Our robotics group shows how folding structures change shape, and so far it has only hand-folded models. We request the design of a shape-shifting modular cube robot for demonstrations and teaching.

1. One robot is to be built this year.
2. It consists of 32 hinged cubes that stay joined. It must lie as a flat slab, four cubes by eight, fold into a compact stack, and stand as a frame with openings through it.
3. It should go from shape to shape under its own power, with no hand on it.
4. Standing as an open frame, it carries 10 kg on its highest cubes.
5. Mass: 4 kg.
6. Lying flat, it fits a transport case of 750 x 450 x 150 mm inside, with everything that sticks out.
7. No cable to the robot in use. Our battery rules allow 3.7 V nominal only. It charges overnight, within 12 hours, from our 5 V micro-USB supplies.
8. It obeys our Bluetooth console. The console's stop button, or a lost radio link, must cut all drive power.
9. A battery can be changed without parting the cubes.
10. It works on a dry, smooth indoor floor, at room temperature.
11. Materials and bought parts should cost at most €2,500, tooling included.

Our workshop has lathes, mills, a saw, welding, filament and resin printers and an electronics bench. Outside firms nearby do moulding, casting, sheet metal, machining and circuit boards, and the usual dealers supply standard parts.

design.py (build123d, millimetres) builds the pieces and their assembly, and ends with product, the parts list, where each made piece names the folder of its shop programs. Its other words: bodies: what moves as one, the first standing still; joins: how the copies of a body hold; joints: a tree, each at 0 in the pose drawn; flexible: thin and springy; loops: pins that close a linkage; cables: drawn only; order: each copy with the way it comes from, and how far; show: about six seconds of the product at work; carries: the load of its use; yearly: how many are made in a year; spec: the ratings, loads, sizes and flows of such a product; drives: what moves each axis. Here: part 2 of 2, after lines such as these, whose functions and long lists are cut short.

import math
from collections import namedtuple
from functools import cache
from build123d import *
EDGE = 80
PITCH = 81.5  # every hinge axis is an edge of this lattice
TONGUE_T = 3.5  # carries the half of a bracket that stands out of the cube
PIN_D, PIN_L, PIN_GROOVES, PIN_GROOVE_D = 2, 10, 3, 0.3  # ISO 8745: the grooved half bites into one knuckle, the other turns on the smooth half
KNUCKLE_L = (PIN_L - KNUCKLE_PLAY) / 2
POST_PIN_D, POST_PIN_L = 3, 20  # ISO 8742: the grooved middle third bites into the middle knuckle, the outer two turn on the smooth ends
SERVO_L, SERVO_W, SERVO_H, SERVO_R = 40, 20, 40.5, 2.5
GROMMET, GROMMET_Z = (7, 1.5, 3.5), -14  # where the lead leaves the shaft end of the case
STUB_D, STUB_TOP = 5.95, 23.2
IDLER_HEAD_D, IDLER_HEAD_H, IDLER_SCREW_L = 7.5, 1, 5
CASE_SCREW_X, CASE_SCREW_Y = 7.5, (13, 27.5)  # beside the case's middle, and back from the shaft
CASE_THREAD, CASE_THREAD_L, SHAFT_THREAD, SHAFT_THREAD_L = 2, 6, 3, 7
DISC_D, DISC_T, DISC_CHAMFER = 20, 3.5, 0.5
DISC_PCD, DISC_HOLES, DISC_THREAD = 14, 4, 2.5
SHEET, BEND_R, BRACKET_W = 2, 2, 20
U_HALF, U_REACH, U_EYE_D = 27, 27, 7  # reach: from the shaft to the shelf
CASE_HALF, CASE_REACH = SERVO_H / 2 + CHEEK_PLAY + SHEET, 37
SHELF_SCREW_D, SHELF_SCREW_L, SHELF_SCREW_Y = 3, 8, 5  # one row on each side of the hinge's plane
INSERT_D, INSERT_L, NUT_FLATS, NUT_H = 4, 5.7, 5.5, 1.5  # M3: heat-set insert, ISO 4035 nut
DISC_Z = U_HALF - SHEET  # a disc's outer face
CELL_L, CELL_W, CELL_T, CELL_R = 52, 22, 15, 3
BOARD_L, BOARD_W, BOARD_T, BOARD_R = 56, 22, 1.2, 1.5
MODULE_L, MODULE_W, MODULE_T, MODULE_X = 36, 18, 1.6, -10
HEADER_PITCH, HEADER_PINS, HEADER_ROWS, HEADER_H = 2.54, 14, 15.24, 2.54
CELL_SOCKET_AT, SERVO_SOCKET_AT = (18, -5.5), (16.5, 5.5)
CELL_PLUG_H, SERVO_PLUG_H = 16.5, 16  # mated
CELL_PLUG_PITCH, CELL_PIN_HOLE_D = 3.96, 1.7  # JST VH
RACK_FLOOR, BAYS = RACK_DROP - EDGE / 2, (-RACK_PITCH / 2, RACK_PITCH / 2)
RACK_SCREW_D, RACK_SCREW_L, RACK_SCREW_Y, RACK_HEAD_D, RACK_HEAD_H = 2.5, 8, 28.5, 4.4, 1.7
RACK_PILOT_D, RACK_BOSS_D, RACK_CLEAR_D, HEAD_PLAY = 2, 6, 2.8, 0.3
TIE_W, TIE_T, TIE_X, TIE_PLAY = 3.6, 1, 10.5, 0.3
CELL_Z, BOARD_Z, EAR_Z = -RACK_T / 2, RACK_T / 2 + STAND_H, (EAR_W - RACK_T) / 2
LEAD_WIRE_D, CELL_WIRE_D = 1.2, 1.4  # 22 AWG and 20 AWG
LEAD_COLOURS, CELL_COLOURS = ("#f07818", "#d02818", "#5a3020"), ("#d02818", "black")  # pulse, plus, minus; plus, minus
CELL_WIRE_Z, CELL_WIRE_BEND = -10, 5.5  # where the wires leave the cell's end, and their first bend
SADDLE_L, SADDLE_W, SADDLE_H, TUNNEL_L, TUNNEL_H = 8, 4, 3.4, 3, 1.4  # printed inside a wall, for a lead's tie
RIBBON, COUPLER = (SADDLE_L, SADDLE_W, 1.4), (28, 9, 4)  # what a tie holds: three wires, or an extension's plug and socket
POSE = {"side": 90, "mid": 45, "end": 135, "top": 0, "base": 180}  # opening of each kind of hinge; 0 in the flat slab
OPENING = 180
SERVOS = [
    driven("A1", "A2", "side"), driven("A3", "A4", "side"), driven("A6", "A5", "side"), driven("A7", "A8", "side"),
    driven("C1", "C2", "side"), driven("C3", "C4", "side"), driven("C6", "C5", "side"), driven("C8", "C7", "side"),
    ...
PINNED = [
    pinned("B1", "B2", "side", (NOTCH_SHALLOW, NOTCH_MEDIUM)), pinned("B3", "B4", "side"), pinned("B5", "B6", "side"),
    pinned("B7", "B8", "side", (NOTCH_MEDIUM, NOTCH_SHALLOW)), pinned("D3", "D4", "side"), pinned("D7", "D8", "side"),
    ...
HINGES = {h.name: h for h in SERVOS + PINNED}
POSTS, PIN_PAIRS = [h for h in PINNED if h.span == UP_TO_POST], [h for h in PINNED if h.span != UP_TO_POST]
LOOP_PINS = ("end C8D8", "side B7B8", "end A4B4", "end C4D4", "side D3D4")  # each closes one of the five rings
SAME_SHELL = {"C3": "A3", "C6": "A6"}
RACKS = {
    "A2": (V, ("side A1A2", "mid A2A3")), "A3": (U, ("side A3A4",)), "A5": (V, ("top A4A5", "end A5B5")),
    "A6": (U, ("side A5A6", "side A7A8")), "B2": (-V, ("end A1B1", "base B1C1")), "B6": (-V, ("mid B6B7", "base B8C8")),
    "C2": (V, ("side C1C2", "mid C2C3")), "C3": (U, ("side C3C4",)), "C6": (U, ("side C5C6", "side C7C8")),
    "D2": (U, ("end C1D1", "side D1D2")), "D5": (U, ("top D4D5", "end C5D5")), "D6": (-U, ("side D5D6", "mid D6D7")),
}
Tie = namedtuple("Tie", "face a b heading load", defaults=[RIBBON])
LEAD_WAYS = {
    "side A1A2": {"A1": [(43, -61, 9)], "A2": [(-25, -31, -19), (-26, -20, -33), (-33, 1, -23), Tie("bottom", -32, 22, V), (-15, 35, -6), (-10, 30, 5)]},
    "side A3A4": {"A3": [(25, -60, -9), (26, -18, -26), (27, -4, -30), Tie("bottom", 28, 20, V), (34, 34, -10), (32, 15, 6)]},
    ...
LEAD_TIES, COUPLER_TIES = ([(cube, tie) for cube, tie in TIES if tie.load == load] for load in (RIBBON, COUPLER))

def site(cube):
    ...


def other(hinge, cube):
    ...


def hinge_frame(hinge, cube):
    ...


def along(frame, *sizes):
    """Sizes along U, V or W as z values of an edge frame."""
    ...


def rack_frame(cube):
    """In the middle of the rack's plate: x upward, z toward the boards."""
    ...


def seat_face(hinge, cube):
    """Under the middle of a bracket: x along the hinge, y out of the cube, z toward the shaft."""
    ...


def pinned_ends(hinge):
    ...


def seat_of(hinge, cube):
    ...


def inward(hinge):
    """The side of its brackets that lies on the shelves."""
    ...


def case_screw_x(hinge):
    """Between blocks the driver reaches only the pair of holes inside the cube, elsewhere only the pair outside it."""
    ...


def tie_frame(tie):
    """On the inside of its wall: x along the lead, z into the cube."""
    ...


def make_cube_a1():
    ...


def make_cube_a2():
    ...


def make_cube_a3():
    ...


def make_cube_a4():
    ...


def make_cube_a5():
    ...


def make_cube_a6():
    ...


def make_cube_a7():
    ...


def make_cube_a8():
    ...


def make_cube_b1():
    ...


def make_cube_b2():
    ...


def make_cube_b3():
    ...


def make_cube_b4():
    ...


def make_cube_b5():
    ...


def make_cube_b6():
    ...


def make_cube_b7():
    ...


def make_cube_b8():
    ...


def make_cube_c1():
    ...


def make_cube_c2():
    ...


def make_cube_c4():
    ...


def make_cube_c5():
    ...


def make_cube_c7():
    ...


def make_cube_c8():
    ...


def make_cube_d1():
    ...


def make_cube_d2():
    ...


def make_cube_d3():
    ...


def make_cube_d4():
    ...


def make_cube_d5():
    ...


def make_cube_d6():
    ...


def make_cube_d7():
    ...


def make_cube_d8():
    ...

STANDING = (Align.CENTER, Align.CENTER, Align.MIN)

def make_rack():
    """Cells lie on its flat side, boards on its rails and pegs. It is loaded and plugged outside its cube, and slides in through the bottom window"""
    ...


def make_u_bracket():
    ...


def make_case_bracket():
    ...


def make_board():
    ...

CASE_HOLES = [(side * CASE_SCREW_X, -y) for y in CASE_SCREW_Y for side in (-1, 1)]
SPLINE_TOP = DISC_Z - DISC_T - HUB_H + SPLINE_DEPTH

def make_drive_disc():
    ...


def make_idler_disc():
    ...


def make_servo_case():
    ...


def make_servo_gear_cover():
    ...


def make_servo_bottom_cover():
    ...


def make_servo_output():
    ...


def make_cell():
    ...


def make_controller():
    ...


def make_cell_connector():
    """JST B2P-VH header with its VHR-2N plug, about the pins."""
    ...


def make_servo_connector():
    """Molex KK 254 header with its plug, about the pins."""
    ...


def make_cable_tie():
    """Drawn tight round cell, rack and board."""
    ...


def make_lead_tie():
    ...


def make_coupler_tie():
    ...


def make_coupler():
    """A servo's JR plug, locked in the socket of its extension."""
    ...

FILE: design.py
def screw(d, length, head_d, head_h, crown_d):
    """Its head bears on z = 0, and has a cross recess."""
    with BuildPart() as part:
        with BuildSketch(Plane.XZ):
            Polygon((0, -length), (d / 2, -length), (d / 2, 0), (head_d / 2, 0), (head_d / 2, 0.4 * head_h), (crown_d / 2, head_h), (0, head_h), align=None)
        revolve(axis=Axis.Z)
        with BuildSketch(Plane.XY.offset(head_h)):
            for turn in (0, 90):
                Rectangle(0.9 * crown_d, d / 5, rotation=turn)
        extrude(amount=-head_h / 2, mode=Mode.SUBTRACT)
    return part.part


def make_shelf_screw():
    return screw(SHELF_SCREW_D, SHELF_SCREW_L, 5.6, 2.4, 3.2)


def make_case_screw():
    return screw(CASE_THREAD, 6, 4, 1.6, 2.4)


def make_disc_screw():
    return screw(DISC_THREAD, 5, 4.7, 1.4, 1.9)


def make_shaft_screw():
    return screw(SHAFT_THREAD, 6, 5.6, 2.4, 3.2)


def make_idler_screw():
    return screw(SHAFT_THREAD, IDLER_SCREW_L, IDLER_HEAD_D, IDLER_HEAD_H, 4)


def make_rack_screw():
    return screw(RACK_SCREW_D, RACK_SCREW_L, RACK_HEAD_D, RACK_HEAD_H, 2.8)


def make_insert():
    with BuildPart() as part:
        Cylinder(INSERT_D / 2, INSERT_L, align=(Align.CENTER, Align.CENTER, Align.MAX))
        Hole(SHELF_SCREW_D / 2)
    return part.part


def make_nut():
    with BuildPart() as part:
        with BuildSketch():
            RegularPolygon(NUT_FLATS / 2, 6, major_radius=False)
            Circle(SHELF_SCREW_D / 2, mode=Mode.SUBTRACT)
        extrude(amount=NUT_H)
    return part.part


def grooved_pin(d, length, start, grooved):
    with BuildPart() as part:
        Cylinder(d / 2, length, align=STANDING)
        chamfer(part.edges().filter_by(GeomType.CIRCLE), 0.2)
        with Locations((0, 0, start)), PolarLocations(d / 2, PIN_GROOVES, start_angle=60):
            Cylinder(PIN_GROOVE_D / 2, grooved, align=STANDING, mode=Mode.SUBTRACT)
    return part.part


def make_pin():
    return grooved_pin(PIN_D, PIN_L, 0, PIN_L / 2)


def make_post_pin():
    return grooved_pin(POST_PIN_D, POST_PIN_L, POST_PIN_L / 3, POST_PIN_L / 3)


# ---------------------------------------------------------------- the pose
ROOT = "B8"
FLIP = Rot(180, 0, 0)


def walk(start):
    """The hinges that lead from one cube to all others, each with the cube that it starts from."""
    reached, tree = [start], []
    for cube in reached:
        for hinge in HINGES.values():
            if cube in (hinge.a, hinge.b) and hinge.name not in LOOP_PINS and other(hinge, cube) not in reached:
                tree.append((hinge, cube))
                reached.append(other(hinge, cube))
    return tree


def unfold():
    """Each cube's place."""
    ring_foot = EDGE / math.sqrt(2)  # the robot stands on the edges of four tilted cubes
    places = {ROOT: Plane((PITCH / 2, -PITCH / 2, ring_foot + PITCH / 2), x_dir=(0, 1, 0), z_dir=(1, 0, 0)).location}
    for hinge, cube in TREE:
        edge, beyond = hinge_frame(hinge, cube).location, other(hinge, cube)
        places[beyond] = places[cube] * edge * Rot(0, 0, POSE[hinge.kind]) * edge.inverse() * Pos((site(beyond) - site(cube)) * PITCH)
    return places


TREE = walk(ROOT)
PLACE = unfold()


def axis_at(hinge, cube):
    frame = hinge_frame(hinge, cube)
    return PLACE[cube] * frame.location * Pos(0, 0, *along(frame, hinge.shift))


def case_at(hinge):
    return axis_at(hinge, hinge.a) * Rot(0, 0, -90 if hinge.kind == "base" else 0)


def arm_at(hinge):
    return case_at(hinge) * Rot(0, 0, POSE[hinge.kind])


def spline_end(hinge):
    """A servo that is moved along its axis has its spline toward the outside."""
    return Rot(0, 180, 0) if along(hinge_frame(hinge, hinge.a), hinge.shift)[0] < 0 else Location()


def servo_at(hinge):
    return case_at(hinge) * spline_end(hinge)


def shaft_at(hinge):
    return arm_at(hinge) * spline_end(hinge)


def case_bracket_at(hinge):
    return case_at(hinge) * Plane((0, -CASE_REACH, 0), x_dir=(0, 0, 1), z_dir=(0, 1, 0)).location


def u_bracket_at(hinge):
    return arm_at(hinge) * Plane((U_REACH, 0, 0), x_dir=(0, 0, 1), z_dir=(-1, 0, 0)).location


def seat_at(hinge, cube):
    return PLACE[cube] * seat_face(hinge, cube)


def inserts_at(hinge, cube):
    return [seat_at(hinge, cube) * Pos(z, -SHELF_SCREW_Y) for z in seat_of(hinge, cube).inner]


def nut_at(hinge, cube):
    return seat_at(hinge, cube) * Pos(seat_of(hinge, cube).outer, SHELF_SCREW_Y, SHEET)


def shelf_screws_at(hinge, cube):
    """Those into the inserts, then the one that goes the other way, through the tongue into its nut."""
    return [place * Pos(0, 0, SHEET) for place in inserts_at(hinge, cube)] + [nut_at(hinge, cube) * Pos(0, 0, -SHEET - TONGUE_T) * FLIP]


def case_screws_at(hinge):
    return [case_at(hinge) * Pos(case_screw_x(hinge), -y) * side * Pos(0, 0, CASE_HALF) for side in (Location(), FLIP) for y in CASE_SCREW_Y]


def disc_screws_at(hinge):
    """Two opposite holes of each disc. Between blocks, where a knuckle or a folded cube is in the way, the two holes outside the cube."""
    opposite = [Pos(0, side * DISC_PCD / 2) for side in (-1, 1)]
    outside = [Pos(0, -inward(hinge) * DISC_PCD / 2), Pos(-DISC_PCD / 2, 0)]
    sides = [(Location(), outside if hinge.kind == "top" else opposite), (FLIP, outside if hinge.kind in ("top", "base") else opposite)]
    return [arm_at(hinge) * hole * spline_end(hinge) * side * Pos(0, 0, U_HALF) for side, holes in sides for hole in holes]


def hinge_ends(hinge):
    """Both look along the axis toward the hinge's middle."""
    first, last = along(hinge_frame(hinge, hinge.a), *pinned_ends(hinge))
    return [case_at(hinge) * Pos(0, 0, here) * (FLIP if here > there else Location()) for here, there in ((last, first), (first, last))]


def pins_at(hinge):
    return hinge_ends(hinge)[:1 if hinge in POSTS else 2]


SEATS = [(h, cube) for h in SERVOS for cube in (h.a, h.b)]
BAY = {name: (cube, y) for cube in RACKS for name, y in zip(RACKS[cube][1], BAYS)}


def rack_at(cube):
    return PLACE[cube] * rack_frame(cube).location


def rack_screws_at(cube):
    return [rack_at(cube) * Plane((RACK_FLOOR + RACK_HEAD_H + HEAD_PLAY, side * RACK_SCREW_Y, EAR_Z), z_dir=(-1, 0, 0)).location for side in (-1, 1)]


def bay_at(hinge):
    cube, y = BAY[hinge.name]
    return rack_at(cube) * Pos(0, y)


def on_board(hinge, x, y):
    return bay_at(hinge) * Pos(x, y, BOARD_Z + BOARD_T)


def tie_at(cube, tie):
    return PLACE[cube] * tie_frame(tie).location


def load_at(cube, tie):
    return tie_at(cube, tie) * Pos(0, 0, SADDLE_H + tie.load[2] / 2)


if __name__ == "__main__":
    servo_case, gear_cover, bottom_cover, output = make_servo_case(), make_servo_gear_cover(), make_servo_bottom_cover(), make_servo_output()
    u_bracket, case_bracket, drive_disc, idler_disc = make_u_bracket(), make_case_bracket(), make_drive_disc(), make_idler_disc()
    shelf_screw, case_screw, disc_screw, shaft_screw = make_shelf_screw(), make_case_screw(), make_disc_screw(), make_shaft_screw()
    idler_screw, insert, nut, pin, post_pin = make_idler_screw(), make_insert(), make_nut(), make_pin(), make_post_pin()
    rack, rack_screw = make_rack(), make_rack_screw()
    cell, board, controller, tie = make_cell(), make_board(), make_controller(), make_cable_tie()
    cell_connector, servo_connector = make_cell_connector(), make_servo_connector()
    lead_tie, coupler_tie, coupler = make_lead_tie(), make_coupler_tie(), make_coupler()
    shell_a3, shell_a6 = make_cube_a3(), make_cube_a6()
    assembly = Compound(children=[
        PLACE["A1"] * make_cube_a1(),  # Cube A1
        PLACE["A2"] * make_cube_a2(),  # Cube A2
        *[PLACE[cube] * shell_a3 for cube in ("A3", "C3")],  # Cube A3
        PLACE["A4"] * make_cube_a4(),  # Cube A4
        PLACE["A5"] * make_cube_a5(),  # Cube A5
        *[PLACE[cube] * shell_a6 for cube in ("A6", "C6")],  # Cube A6
        PLACE["A7"] * make_cube_a7(),  # Cube A7
        PLACE["A8"] * make_cube_a8(),  # Cube A8
        PLACE["B1"] * make_cube_b1(),  # Cube B1
        PLACE["B2"] * make_cube_b2(),  # Cube B2
        PLACE["B3"] * make_cube_b3(),  # Cube B3
        PLACE["B4"] * make_cube_b4(),  # Cube B4
        PLACE["B5"] * make_cube_b5(),  # Cube B5
        PLACE["B6"] * make_cube_b6(),  # Cube B6
        PLACE["B7"] * make_cube_b7(),  # Cube B7
        PLACE["B8"] * make_cube_b8(),  # Cube B8
        PLACE["C1"] * make_cube_c1(),  # Cube C1
        PLACE["C2"] * make_cube_c2(),  # Cube C2
        PLACE["C4"] * make_cube_c4(),  # Cube C4
        PLACE["C5"] * make_cube_c5(),  # Cube C5
        PLACE["C7"] * make_cube_c7(),  # Cube C7
        PLACE["C8"] * make_cube_c8(),  # Cube C8
        PLACE["D1"] * make_cube_d1(),  # Cube D1
        PLACE["D2"] * make_cube_d2(),  # Cube D2
        PLACE["D3"] * make_cube_d3(),  # Cube D3
        PLACE["D4"] * make_cube_d4(),  # Cube D4
        PLACE["D5"] * make_cube_d5(),  # Cube D5
        PLACE["D6"] * make_cube_d6(),  # Cube D6
        PLACE["D7"] * make_cube_d7(),  # Cube D7
        PLACE["D8"] * make_cube_d8(),  # Cube D8
        *[servo_at(h) * servo_case for h in SERVOS],  # Servo case
        *[servo_at(h) * gear_cover for h in SERVOS],  # Servo gear cover
        *[servo_at(h) * bottom_cover for h in SERVOS],  # Servo bottom cover
        *[shaft_at(h) * output for h in SERVOS],  # Servo output
        *[shaft_at(h) * Pos(0, 0, DISC_Z) * FLIP * drive_disc for h in SERVOS],  # Drive disc
        *[shaft_at(h) * Pos(0, 0, -DISC_Z) * idler_disc for h in SERVOS],  # Idler disc
        *[shaft_at(h) * Pos(0, 0, DISC_Z) * shaft_screw for h in SERVOS],  # Shaft screw
        *[servo_at(h) * FLIP * Pos(0, 0, STUB_TOP) * idler_screw for h in SERVOS],  # Idler screw
        *[u_bracket_at(h) * u_bracket for h in SERVOS],  # U bracket
        *[case_bracket_at(h) * case_bracket for h in SERVOS],  # Case bracket
        *[place * insert for seat in SEATS for place in inserts_at(*seat)],  # Insert
        *[place * shelf_screw for seat in SEATS for place in shelf_screws_at(*seat)],  # Shelf screw
        *[nut_at(*seat) * nut for seat in SEATS],  # Nut
        *[place * case_screw for h in SERVOS for place in case_screws_at(h)],  # Case screw
        *[place * disc_screw for h in SERVOS for place in disc_screws_at(h)],  # Disc screw
        *[place * pin for h in PIN_PAIRS for place in pins_at(h)],  # Hinge pin
        *[place * post_pin for h in POSTS for place in pins_at(h)],  # Post pin
        *[rack_at(cube) * rack for cube in RACKS],  # Rack
        *[place * rack_screw for cube in RACKS for place in rack_screws_at(cube)],  # Rack screw
        *[bay_at(h) * Pos(0, 0, CELL_Z) * cell for h in SERVOS],  # Cell
        *[bay_at(h) * Pos(0, 0, BOARD_Z) * board for h in SERVOS],  # Carrier board
        *[on_board(h, MODULE_X, 0) * controller for h in SERVOS],  # Controller
        *[on_board(h, *CELL_SOCKET_AT) * cell_connector for h in SERVOS],  # Cell connector
        *[on_board(h, *SERVO_SOCKET_AT) * servo_connector for h in SERVOS],  # Servo connector
        *[bay_at(h) * Pos(TIE_X, 0) * tie for h in SERVOS],  # Cable tie
        *[tie_at(*place) * lead_tie for place in LEAD_TIES],  # Lead tie
        *[load_at(*place) * coupler for place in COUPLER_TIES],  # Coupler
        *[tie_at(*place) * coupler_tie for place in COUPLER_TIES],  # Coupler tie
    ])


# ---------------------------------------------------------------- copies, by hinge
def point(frame, *xyz):
    return [round(v, 3) for v in (frame * Pos(*xyz)).position]


def way(frame, *xyz):
    return [round(v, 5) for v in ((frame * Pos(*xyz)).position - frame.position).normalized()]


def one(piece, hinge):
    return f"{piece}-{SERVOS.index(hinge) + 1}"


def some(piece, hinge, count):
    first = (SERVOS if hinge.driven else PIN_PAIRS).index(hinge) * count
    return [f"{piece}-{first + k + 1}" for k in range(count)]


def pins(hinge):
    return [f"Post pin-{POSTS.index(hinge) + 1}"] if hinge in POSTS else some("Hinge pin", hinge, 2)


def shell_of(cube):
    return f"Cube {SAME_SHELL[cube]}-2" if cube in SAME_SHELL else f"Cube {cube}-1"


def at_seat(piece, seat, more=0):
    """A seat's inserts, or with one more its screws."""
    counts = [len(seat_of(*each).inner) + more for each in SEATS]
    k = SEATS.index(seat)
    return [f"{piece}-{sum(counts[:k]) + n + 1}" for n in range(counts[k])]


def seat_fasteners(seat):
    return at_seat("Insert", seat), at_seat("Shelf screw", seat, 1), [f"Nut-{SEATS.index(seat) + 1}"]


def rack_of(cube):
    """The rack, then its two screws."""
    k = list(RACKS).index(cube)
    return [f"Rack-{k + 1}", f"Rack screw-{2 * k + 1}", f"Rack screw-{2 * k + 2}"]


def in_cubes(piece, ties):
    return {f"{piece}-{k}": cube for k, (cube, _) in enumerate(ties, 1)}


COUPLERS = in_cubes("Coupler", COUPLER_TIES)
SADDLE_TIES = in_cubes("Coupler tie", COUPLER_TIES) | in_cubes("Lead tie", LEAD_TIES)
SERVO_FIXED = ("Servo case", "Servo gear cover", "Servo bottom cover")
SERVO_TURNS = ("Servo output", "Drive disc", "Idler disc", "Shaft screw", "U bracket")
SOLDERED = ("Controller", "Cell connector", "Servo connector")


def bodies():
    links = {cube: [shell_of(cube)] + (rack_of(cube) if cube in RACKS else []) for cube in PLACE}
    for h in SERVOS:
        links[h.a] += [one(p, h) for p in (*SERVO_FIXED, "Idler screw", "Case bracket")] + some("Case screw", h, 4)
        links[h.b] += [one(p, h) for p in SERVO_TURNS] + some("Disc screw", h, 4)
        links[BAY[h.name][0]] += [one(p, h) for p in ("Cell", "Carrier board", "Cable tie", *SOLDERED)]
    for h, cube in SEATS:
        links[cube] += [copy for kind in seat_fasteners((h, cube)) for copy in kind]
    for h in PINNED:
        links[h.a] += pins(h)
    for copy, cube in (COUPLERS | SADDLE_TIES).items():
        links[cube].append(copy)
    return links


# ---------------------------------------------------------------- order of assembly
def put(copies, frame, direction, travel):
    return {"put": copies, "from": way(frame, *direction), "travel": travel}


def servo_groups(h):
    board = [{"put": [one("Carrier board", h)]}, put([one(p, h) for p in SOLDERED], bay_at(h), (0, 0, 1), 20)]
    servo = [{"put": [one(p, h) for p in (*SERVO_FIXED, "Servo output")]},
             put([one("Drive disc", h)], shaft_at(h), (0, 0, 1), 10), put([one("Idler disc", h)], shaft_at(h), (0, 0, -1), 10),
             put([one("Idler screw", h)], shaft_at(h), (0, 0, -1), 10)]
    return [{"group": f"board {h.name}", "steps": board}, {"group": f"servo {h.name}", "steps": servo}]


def apart(hinge, cube):
    """The way in which the other cube leaves this one: along the middle of the angle between them."""
    return Vector(way(axis_at(hinge, cube) * Rot(0, 0, POSE[hinge.kind] / 2), 1, 0, 0))


def rack_group(cube):
    steps = [{"put": rack_of(cube)[:1]}]
    for h in map(HINGES.get, RACKS[cube][1]):
        steps += [put([f"@board {h.name}"], bay_at(h), (0, 0, 1), 20), put([one("Cell", h)], bay_at(h), (0, 0, -1), 20),
                  {"put": [one("Cable tie", h)], "in_place": "tied"}]
    return {"group": f"rack {cube}", "steps": steps}


def bracket_steps(hinge, cube):
    (inserts, screws, nut), seat = seat_fasteners((hinge, cube)), seat_at(hinge, cube)
    bracket = one("U bracket" if cube == hinge.b else "Case bracket", hinge)
    return [put(inserts, seat, (0, 0, 1), 50), put([bracket], seat, (0, 0, 1), 45), put(screws[:-1], seat, (0, 0, 1), 50),
            put(screws[-1:], seat, (0, 0, -1), 15), put(nut, seat, (0, 0, 1), 50)]


def coupler_steps(cube):
    """An extension goes in through the bottom window, and is tied down by its socket."""
    steps = []
    for (holder, tie), coupler, band in zip(COUPLER_TIES, COUPLERS, SADDLE_TIES):
        if holder == cube:
            moves = [PLACE[cube].position - load_at(cube, tie).position, Vector(way(PLACE[cube], 0, 0, -1)) * EDGE]
            steps += [{"put": [coupler], "path": [[round(v, 3) for v in move] for move in moves]}, {"put": [band], "in_place": "tied"}]
    return steps


def cube_group(cube):
    steps = [{"put": [shell_of(cube)]}, *coupler_steps(cube)] + [step for h, holder in SEATS if holder == cube for step in bracket_steps(h, cube)]
    for h in (h for h in SERVOS if h.b == cube):
        screws = some("Disc screw", h, 4)
        steps += [{"put": [f"@servo {h.name}"], "from": list(apart(h, h.b)), "travel": 50},
                  put([one("Shaft screw", h), *screws[:2]], shaft_at(h), (0, 0, 1), 35), put(screws[2:], shaft_at(h), (0, 0, -1), 35)]
    if cube in RACKS:
        steps += [put([f"@rack {cube}"], rack_at(cube), (-1, 0, 0), EDGE), put(rack_of(cube)[1:], rack_at(cube), (-1, 0, 0), 15)]
    return {"group": cube, "steps": steps}


def fasten(h):
    if h.driven:
        screws = some("Case screw", h, 4)
        return [put(screws[:2], case_at(h), (0, 0, 1), 40), put(screws[2:], case_at(h), (0, 0, -1), 40)]
    return [put([pin], place, (0, 0, -1), 25 if h in POSTS else 15) for pin, place in zip(pins(h), pins_at(h))]


def join(group, *seams):
    """Brings a group to what is there and fastens it; a seam is a cube that is there and the group's cube that hinges on it."""
    hinges = [(next(h for h in HINGES.values() if {h.a, h.b} == {there, new}), there) for there, new in seams]
    direction = sum((apart(h, there) for h, there in hinges), Vector()).normalized()
    return [{"put": [f"@{group}"], "from": [round(v, 5) for v in direction], "travel": PITCH}] + [step for h, _ in hinges for step in fasten(h)]


def ring_group(name, rows, columns):
    """Four pairs of cubes; the second row's last pair closes the ring."""
    i, o = ([row + c for c in columns] for row in rows)
    pairs = [{"group": a + b, "steps": [{"put": [f"@{a}"]}, *join(b, (a, b))]} for row in (i, o) for a, b in (row[:2], row[2:])]
    steps = [{"put": [f"@{i[0]}{i[1]}"]}, *join(i[2] + i[3], (i[1], i[2])), *join(o[0] + o[1], (i[0], o[0])), *join(o[2] + o[3], (i[3], o[3]), (o[1], o[2]))]
    return pairs + [{"group": name, "steps": steps}]


def order():
    steps = [group for h in SERVOS for group in servo_groups(h)] + [rack_group(cube) for cube in RACKS] + [cube_group(cube) for cube in PLACE]
    for half, columns, right_rows in (("front", "8765", "BA"), ("back", "1234", "AB")):
        steps += ring_group(f"{half} left", "CD", columns) + ring_group(f"{half} right", right_rows, columns)
        steps.append({"group": half, "steps": [{"put": [f"@{half} left"]}, *join(f"{half} right", ("C" + columns[0], "B" + columns[0]))]})
    steps += [{"put": ["@front"]}, *join("back", ("A5", "A4"), ("D5", "D4"))]
    return steps + [{"put": list(in_cubes("Lead tie", LEAD_TIES)), "in_place": "tied"}]


# ---------------------------------------------------------------- motion
def joint(hinge, cube):
    frame = axis_at(hinge, cube)
    return {"name": hinge.name, "type": "hinge", "on": cube, "moves": other(hinge, cube), "at": point(frame, 0, 0, 0), "axis": way(frame, 0, 0, 1),
            "range": [-POSE[hinge.kind], OPENING - POSE[hinge.kind]]}


SLAB = dict(side=0, mid=0, end=0, top=0, base=0)
STACK = dict(SLAB, end=OPENING, base=OPENING)
FEET = {h.name: OPENING for h in SERVOS if h.kind == "side" and h.a[1] in "1278"}
HOOK = {"mid B6B7": 160, "mid D6D7": 160}

# The robot shortens what it lifts. It folds its feet in on top of itself before it curls up into the tube, with columns 4 and 5 on the floor;
# and it folds columns 7 and 8 back before it raises that half.
SHAPES = {
    "sheared loops": POSE,
    "square loops": dict(POSE, mid=90, end=90),
    "tube": dict(POSE, mid=0, end=OPENING),
    "kneeling": STACK | FEET,
    "stacked rows": STACK,
    "slab": SLAB,
    "hook": SLAB | HOOK,
    "raised hook": dict(SLAB | HOOK, top=75),
}
# The loops stand on columns 1 and 8, but the slab lies top up, which keeps the leads off the floor and lets the hook fold into the air.
# Between the two the servos hold the tube, while the operator takes it by columns 4 and 5 and turns it over
TURN_OVER = ("tube", 0.3)
FOLDS = [("square loops", 0.4), ("tube", 0.6), TURN_OVER, ("kneeling", 0.6), ("stacked rows", 0.9), ("slab", 1), ("hook", 0.8), ("raised hook", 0.8),
         ("hook", 0.6), ("slab", 0.8), ("stacked rows", 1), ("kneeling", 1), ("tube", 0.6), TURN_OVER, ("sheared loops", 0.4)]


def fold(shape, seconds):
    angles = SHAPES[shape]
    return {"move": {h.name: angles.get(h.name, angles[h.kind]) - POSE[h.kind] for h in SERVOS}, "seconds": seconds}


def tapped(d, pitch, start, end):
    return {"male": False, "d": d, "pitch": pitch, "from": list(start), "to": list(end)}


def shank(d, pitch, length):
    return {"male": True, "d": d, "pitch": pitch, "from": [0, 0, 0], "to": [0, 0, -length]}


DISC_THREADS = [tapped(DISC_THREAD, 0.45, point(hole, 0, 0, 0), point(hole, 0, 0, DISC_T)) for hole in PolarLocations(DISC_PCD / 2, DISC_HOLES)]


def cover_threads(side):
    return [tapped(CASE_THREAD, 0.4, (x, y, side * SERVO_H / 2), (x, y, side * (SERVO_H / 2 - CASE_THREAD_L))) for x, y in CASE_HOLES]


# ---------------------------------------------------------------- leads
def unit(frame, *xyz):
    return Vector(way(frame, *xyz))


# A lead is held where its stop has a pitch for the three wires: its frame then has x along the lead and y across it.
Stop = namedtuple("Stop", "cube frame pitch", defaults=[None])


def lead_stops(hinge):
    """From the servo's grommet into the top of its plug."""
    stops = [Stop(hinge.a, servo_at(hinge) * Pos(0, SERVO_W / 2 + GROMMET[1], GROMMET_Z) * Rot(0, 0, 90), LEAD_WIRE_D)]
    for cube, stop in ((cube, stop) for cube, in_cube in LEAD_WAYS[hinge.name].items() for stop in in_cube):
        if isinstance(stop, Tie):
            pitch = HEADER_PITCH if stop.load == COUPLER else LEAD_WIRE_D
            stops += [Stop(cube, load_at(cube, stop) * Pos(end * stop.load[0] / 2, 0), pitch) for end in (-1, 1)]
        else:
            stops.append(Stop(cube, PLACE[cube] * Pos(*stop)))
    return stops + [Stop(BAY[hinge.name][0], on_board(hinge, *SERVO_SOCKET_AT) * Pos(0, 0, SERVO_PLUG_H) * Rot(0, 90, 0), HEADER_PITCH)]

def headings(stops):
    """At a loose stop, halfway between the ways from the last stop and to the next."""
    legs = [(b.frame.position - a.frame.position).normalized() for a, b in zip(stops, stops[1:])]
    return [unit(stop.frame, 1, 0, 0) if stop.pitch else (legs[k - 1] + legs[k]).normalized() for k, stop in enumerate(stops)]


def alike(direction, model):
    return direction * math.copysign(1, direction.dot(model))


def carried(stops, ahead):
    """The direction across the lead, handed on from stop to stop."""
    across = [unit(stops[0].frame, 0, 1, 0)]
    for stop, heading in zip(stops[1:], ahead[1:]):
        free = (across[-1] - heading * across[-1].dot(heading)).normalized()
        across.append(alike(unit(stop.frame, 0, 1, 0), free) if stop.pitch else free)
    return across


def wire(d, colour, stops):
    return {"d": d, "finish": f"{colour} rubber",
            "through": [[cube, [round(v, 2) for v in place], [round(v, 3) for v in heading]] for cube, place, heading in stops]}


def servo_lead(hinge):
    """Three wires side by side, and three more beyond a coupler."""
    stops = lead_stops(hinge)
    ahead = headings(stops)
    across = [(back + alike(forth, back)).normalized() * (stop.pitch or LEAD_WIRE_D)
              for stop, forth, back in zip(stops, carried(stops, ahead), carried(stops[::-1], ahead[::-1])[::-1])]
    ends = [0, *(k for k in range(1, len(stops)) if stops[k - 1].pitch == stops[k].pitch == HEADER_PITCH), len(stops)]
    return [wire(LEAD_WIRE_D, colour, [(stops[k].cube, stops[k].frame.position + across[k] * side, ahead[k]) for k in range(first, last)])
            for first, last in zip(ends, ends[1:]) for side, colour in zip((1, 0, -1), LEAD_COLOURS)]


def cell_lead(hinge):
    """Two wires from the cell's end, round the top of the rack and over into the top of its plug."""
    bay, (plug_x, plug_y), plug_z = bay_at(hinge), CELL_SOCKET_AT, BOARD_Z + BOARD_T + CELL_PLUG_H
    arch = (CELL_L / 2 + CELL_WIRE_BEND - plug_x) / 2
    bends = [(CELL_L / 2, CELL_WIRE_Z + CELL_WIRE_BEND, CELL_WIRE_BEND, (0, 45, 90)), (plug_x + arch, plug_z, arch, (90, 135, 180, 225, 270))]
    stops = [bay * Pos(x, plug_y, z) * Rot(0, -angle, 0) * Pos(0, 0, -radius) for x, z, radius, angles in bends for angle in angles]
    return [wire(CELL_WIRE_D, colour, [(BAY[hinge.name][0], point(stop, 0, side * CELL_PLUG_PITCH / 2, 0), way(stop, 1, 0, 0)) for stop in stops])
            for side, colour in zip((1, -1), CELL_COLOURS)]


SERVO = "digital servo RDS3225, two shafts, 25 kg cm, 4.8 to 6.8 V, 2.3 A"
SERVO_STALL, SERVO_RATED, SERVO_SPEED = 2.45, 0.8, 400  # N m at 6.6 V; a third of that for good; degrees a second without load

product = {
    "name": "Folding robot of 32 hinged cubes",
    "yearly": 1,
    "pieces": {
        **{f"Cube {cube}": {"folder": f"cube_{cube.lower()}", "material": "ABS", "finish": "white plastic"} for cube in sorted(PLACE.keys() - SAME_SHELL)},
        "U bracket": {"folder": "u_bracket", "material": "aluminium 5052-H32", "finish": "aluminium"},
        "Case bracket": {"folder": "case_bracket", "material": "aluminium 5052-H32", "finish": "aluminium"},
        "Rack": {"folder": "rack", "material": "ABS", "finish": "white plastic"},
        "Carrier board": {"folder": "carrier_board", "material": "FR4", "finish": "blue plastic"},
        "Servo case": {"bought": SERVO, "material": "aluminium", "finish": "#a01820 paint", "grams": 29},
        "Servo gear cover": {"bought": SERVO, "finish": "black plastic", "grams": 19, "threads": cover_threads(1)},
        "Servo bottom cover": {"bought": SERVO, "finish": "black plastic", "grams": 10,
                               "threads": cover_threads(-1) + [tapped(SHAFT_THREAD, 0.5, (0, 0, -STUB_TOP), (0, 0, SHAFT_THREAD_L - STUB_TOP))]},
        "Servo output": {"bought": SERVO, "material": "steel", "finish": "steel", "grams": 2,
                         "threads": [tapped(SHAFT_THREAD, 0.5, (0, 0, SPLINE_TOP), (0, 0, SPLINE_TOP - SHAFT_THREAD_L))]},
        "Drive disc": {"bought": "round servo horn 20 mm, 25 teeth, 4 x M2.5 on 14, sold with the servo", "material": "aluminium", "finish": "aluminium",
                       "threads": DISC_THREADS},
        "Idler disc": {"bought": "round idler horn 20 mm, 4 x M2.5 on 14, sold with the servo", "material": "aluminium", "finish": "aluminium",
                       "threads": DISC_THREADS},
        "Idler screw": {"bought": "wafer-head screw M3 x 5, sold with the servo", "material": "steel", "finish": "blackened steel",
                        "threads": [shank(SHAFT_THREAD, 0.5, IDLER_SCREW_L)]},
        "Cell": {"bought": "lithium-polymer cell 3.7 V 1500 mAh 10 C, with 10 A protection circuit and its thermistor", "finish": "#1238c8 plastic", "grams": 30},
        "Controller": {"bought": "ItsyBitsy nRF52840 Bluetooth controller module 3.3 V, on pin headers", "finish": "#1c2430 plastic", "grams": 4},
        "Cell connector": {"bought": "JST VH socket with plug, 2 poles, 10 A", "finish": "white plastic", "grams": 1},
        "Servo connector": {"bought": "Molex KK 254 socket with keyed plug, 3 poles, 3 A", "finish": "black plastic", "grams": 0.6},
        "Cable tie": {"bought": "cable tie 3.6 x 140", "material": "PA6", "finish": "white plastic", "flexible": True, "grams": 0.4},
        "Lead tie": {"bought": "cable tie 2.5 x 100, cut short", "material": "PA6", "finish": "white plastic", "flexible": True},
        "Coupler tie": {"bought": "cable tie 2.5 x 100, cut short", "material": "PA6", "finish": "white plastic", "flexible": True},
        "Coupler": {"bought": "servo extension lead 300 mm, 22 AWG, with locking JR socket, 3 poles, 3 A", "finish": "black plastic", "grams": 1.2},
        "Rack screw": {"bought": "thread-forming pan-head screw for plastics 2.5 x 8", "material": "steel", "finish": "zinc steel",
                       "threads": [shank(RACK_SCREW_D, -1.12, RACK_SCREW_L)]},
        "Insert": {"bought": "INSERT M3x5.7"},
        "Nut": {"bought": "ISO4035 M3"},
        # The machine screws go in with a thread locker that is safe for plastics
        "Shelf screw": {"bought": "ISO7045 M3x8"},
        "Case screw": {"bought": "ISO7045 M2x6"},
        "Disc screw": {"bought": "ISO7380 M2.5x5"},
        "Shaft screw": {"bought": "ISO7045 M3x6", "finish": "blackened steel"},
        "Hinge pin": {"bought": "half-length grooved (knurled) pin ISO 8745 2 x 10", "material": "steel", "finish": "steel"},
        "Post pin": {"bought": "centre-grooved (knurled) pin ISO 8742 3 x 20", "material": "steel", "finish": "steel"},
    },
    "bodies": bodies(),
    # Of each connector only the header is soldered; its plug, drawn with it, pulls off
    "joins": [[pin, shell_of(h.a), "press"] for h in PINNED for pin in pins(h)]
    + [[insert, shell_of(cube), "press"] for h, cube in SEATS for insert in at_seat("Insert", (h, cube))]
    + [[one("Cable tie", h), one("Cell", h), "tie"] for h in SERVOS]
    + [[tie, shell_of(cube), "tie"] for tie, cube in SADDLE_TIES.items()]
    + [[tie, coupler, "tie"] for tie, coupler in zip(SADDLE_TIES, COUPLERS)]
    + [[one(p, h), one("Carrier board", h), "solder"] for h in SERVOS for p in SOLDERED],
    # Each hinge is free over its whole range, but turns only together with others of its ring
    "joints": [joint(hinge, cube) for hinge, cube in TREE],
    # These five are pinned hinges like the other nine, with the same range
    "loops": [{"between": [h.a, h.b], "at": point(end, 0, 0, PIN_L - KNUCKLE_L / 2), "axis": way(end, 0, 0, 1)}
              for h in map(HINGES.get, LOOP_PINS) for end in hinge_ends(h)],
    # With elastic shells, on a floor of friction 0.4, a fold asks at most 1.3 N m of a servo, and that only for a moment.
    "drives": [{"joint": h.name, "by": [one("Servo gear cover", h), one("Servo output", h)], "rated": SERVO_RATED, "peak": SERVO_STALL, "speed": SERVO_SPEED}
               for h in SERVOS],
    # Each of the 22 servos has a circuit of its own.
    # 3.7 V, 5.5 A at stall from a sagging cell: Cell (10 A), two 20 AWG wires, Cell connector (10 A), fuse F1 (7 A), switch Q1 on the Carrier board.
    # 6.6 V, 2.3 A at stall: step-up converter U1, Servo connector (3 A), red and brown wire of the lead, the servo's own driver, shunt R13.
    # 3.3 V, 20 mA: storage switch SW1, the Controller's regulator; its pulse goes through level converter Q2 and the orange wire to the servo.
    # 5 V, 0.21 A: the Controller's USB socket, charger U2, fuse F1, Cell.
    # Stop: Q1 conducts only while the Controller holds its RUN pin high. The stop button is on the operator's radio console, which is left out.
    # That button, 0.1 s without the console's heartbeat, or a watchdog reset cuts the servos in any shape; having no brake, the robot then sinks together.
    # So does 1.4 A (1.5 N m) for 30 ms in any one shunt. No fold starts with a cell under 3.5 V.
    # The 22 switches and USB sockets are all open to the hand when the slab lies on its back.
    "cables": [cable for h in SERVOS for cable in servo_lead(h) + cell_lead(h)],
    "order": order(),  # the leads are threaded last, and each is plugged with its rack drawn out
    "show": [fold(*step) for step in FOLDS],
    # Its standing load of 10 kg lies on the four highest cubes; with the loops open as here, it asks 0.6 N m of a servo at most
    "carries": [{"on": [shell_of(cube) for cube in ("B4", "C4", "B5", "C5")], "newtons": 100}],
    "spec": {"grams": 4000, "volts": 3.7},
}
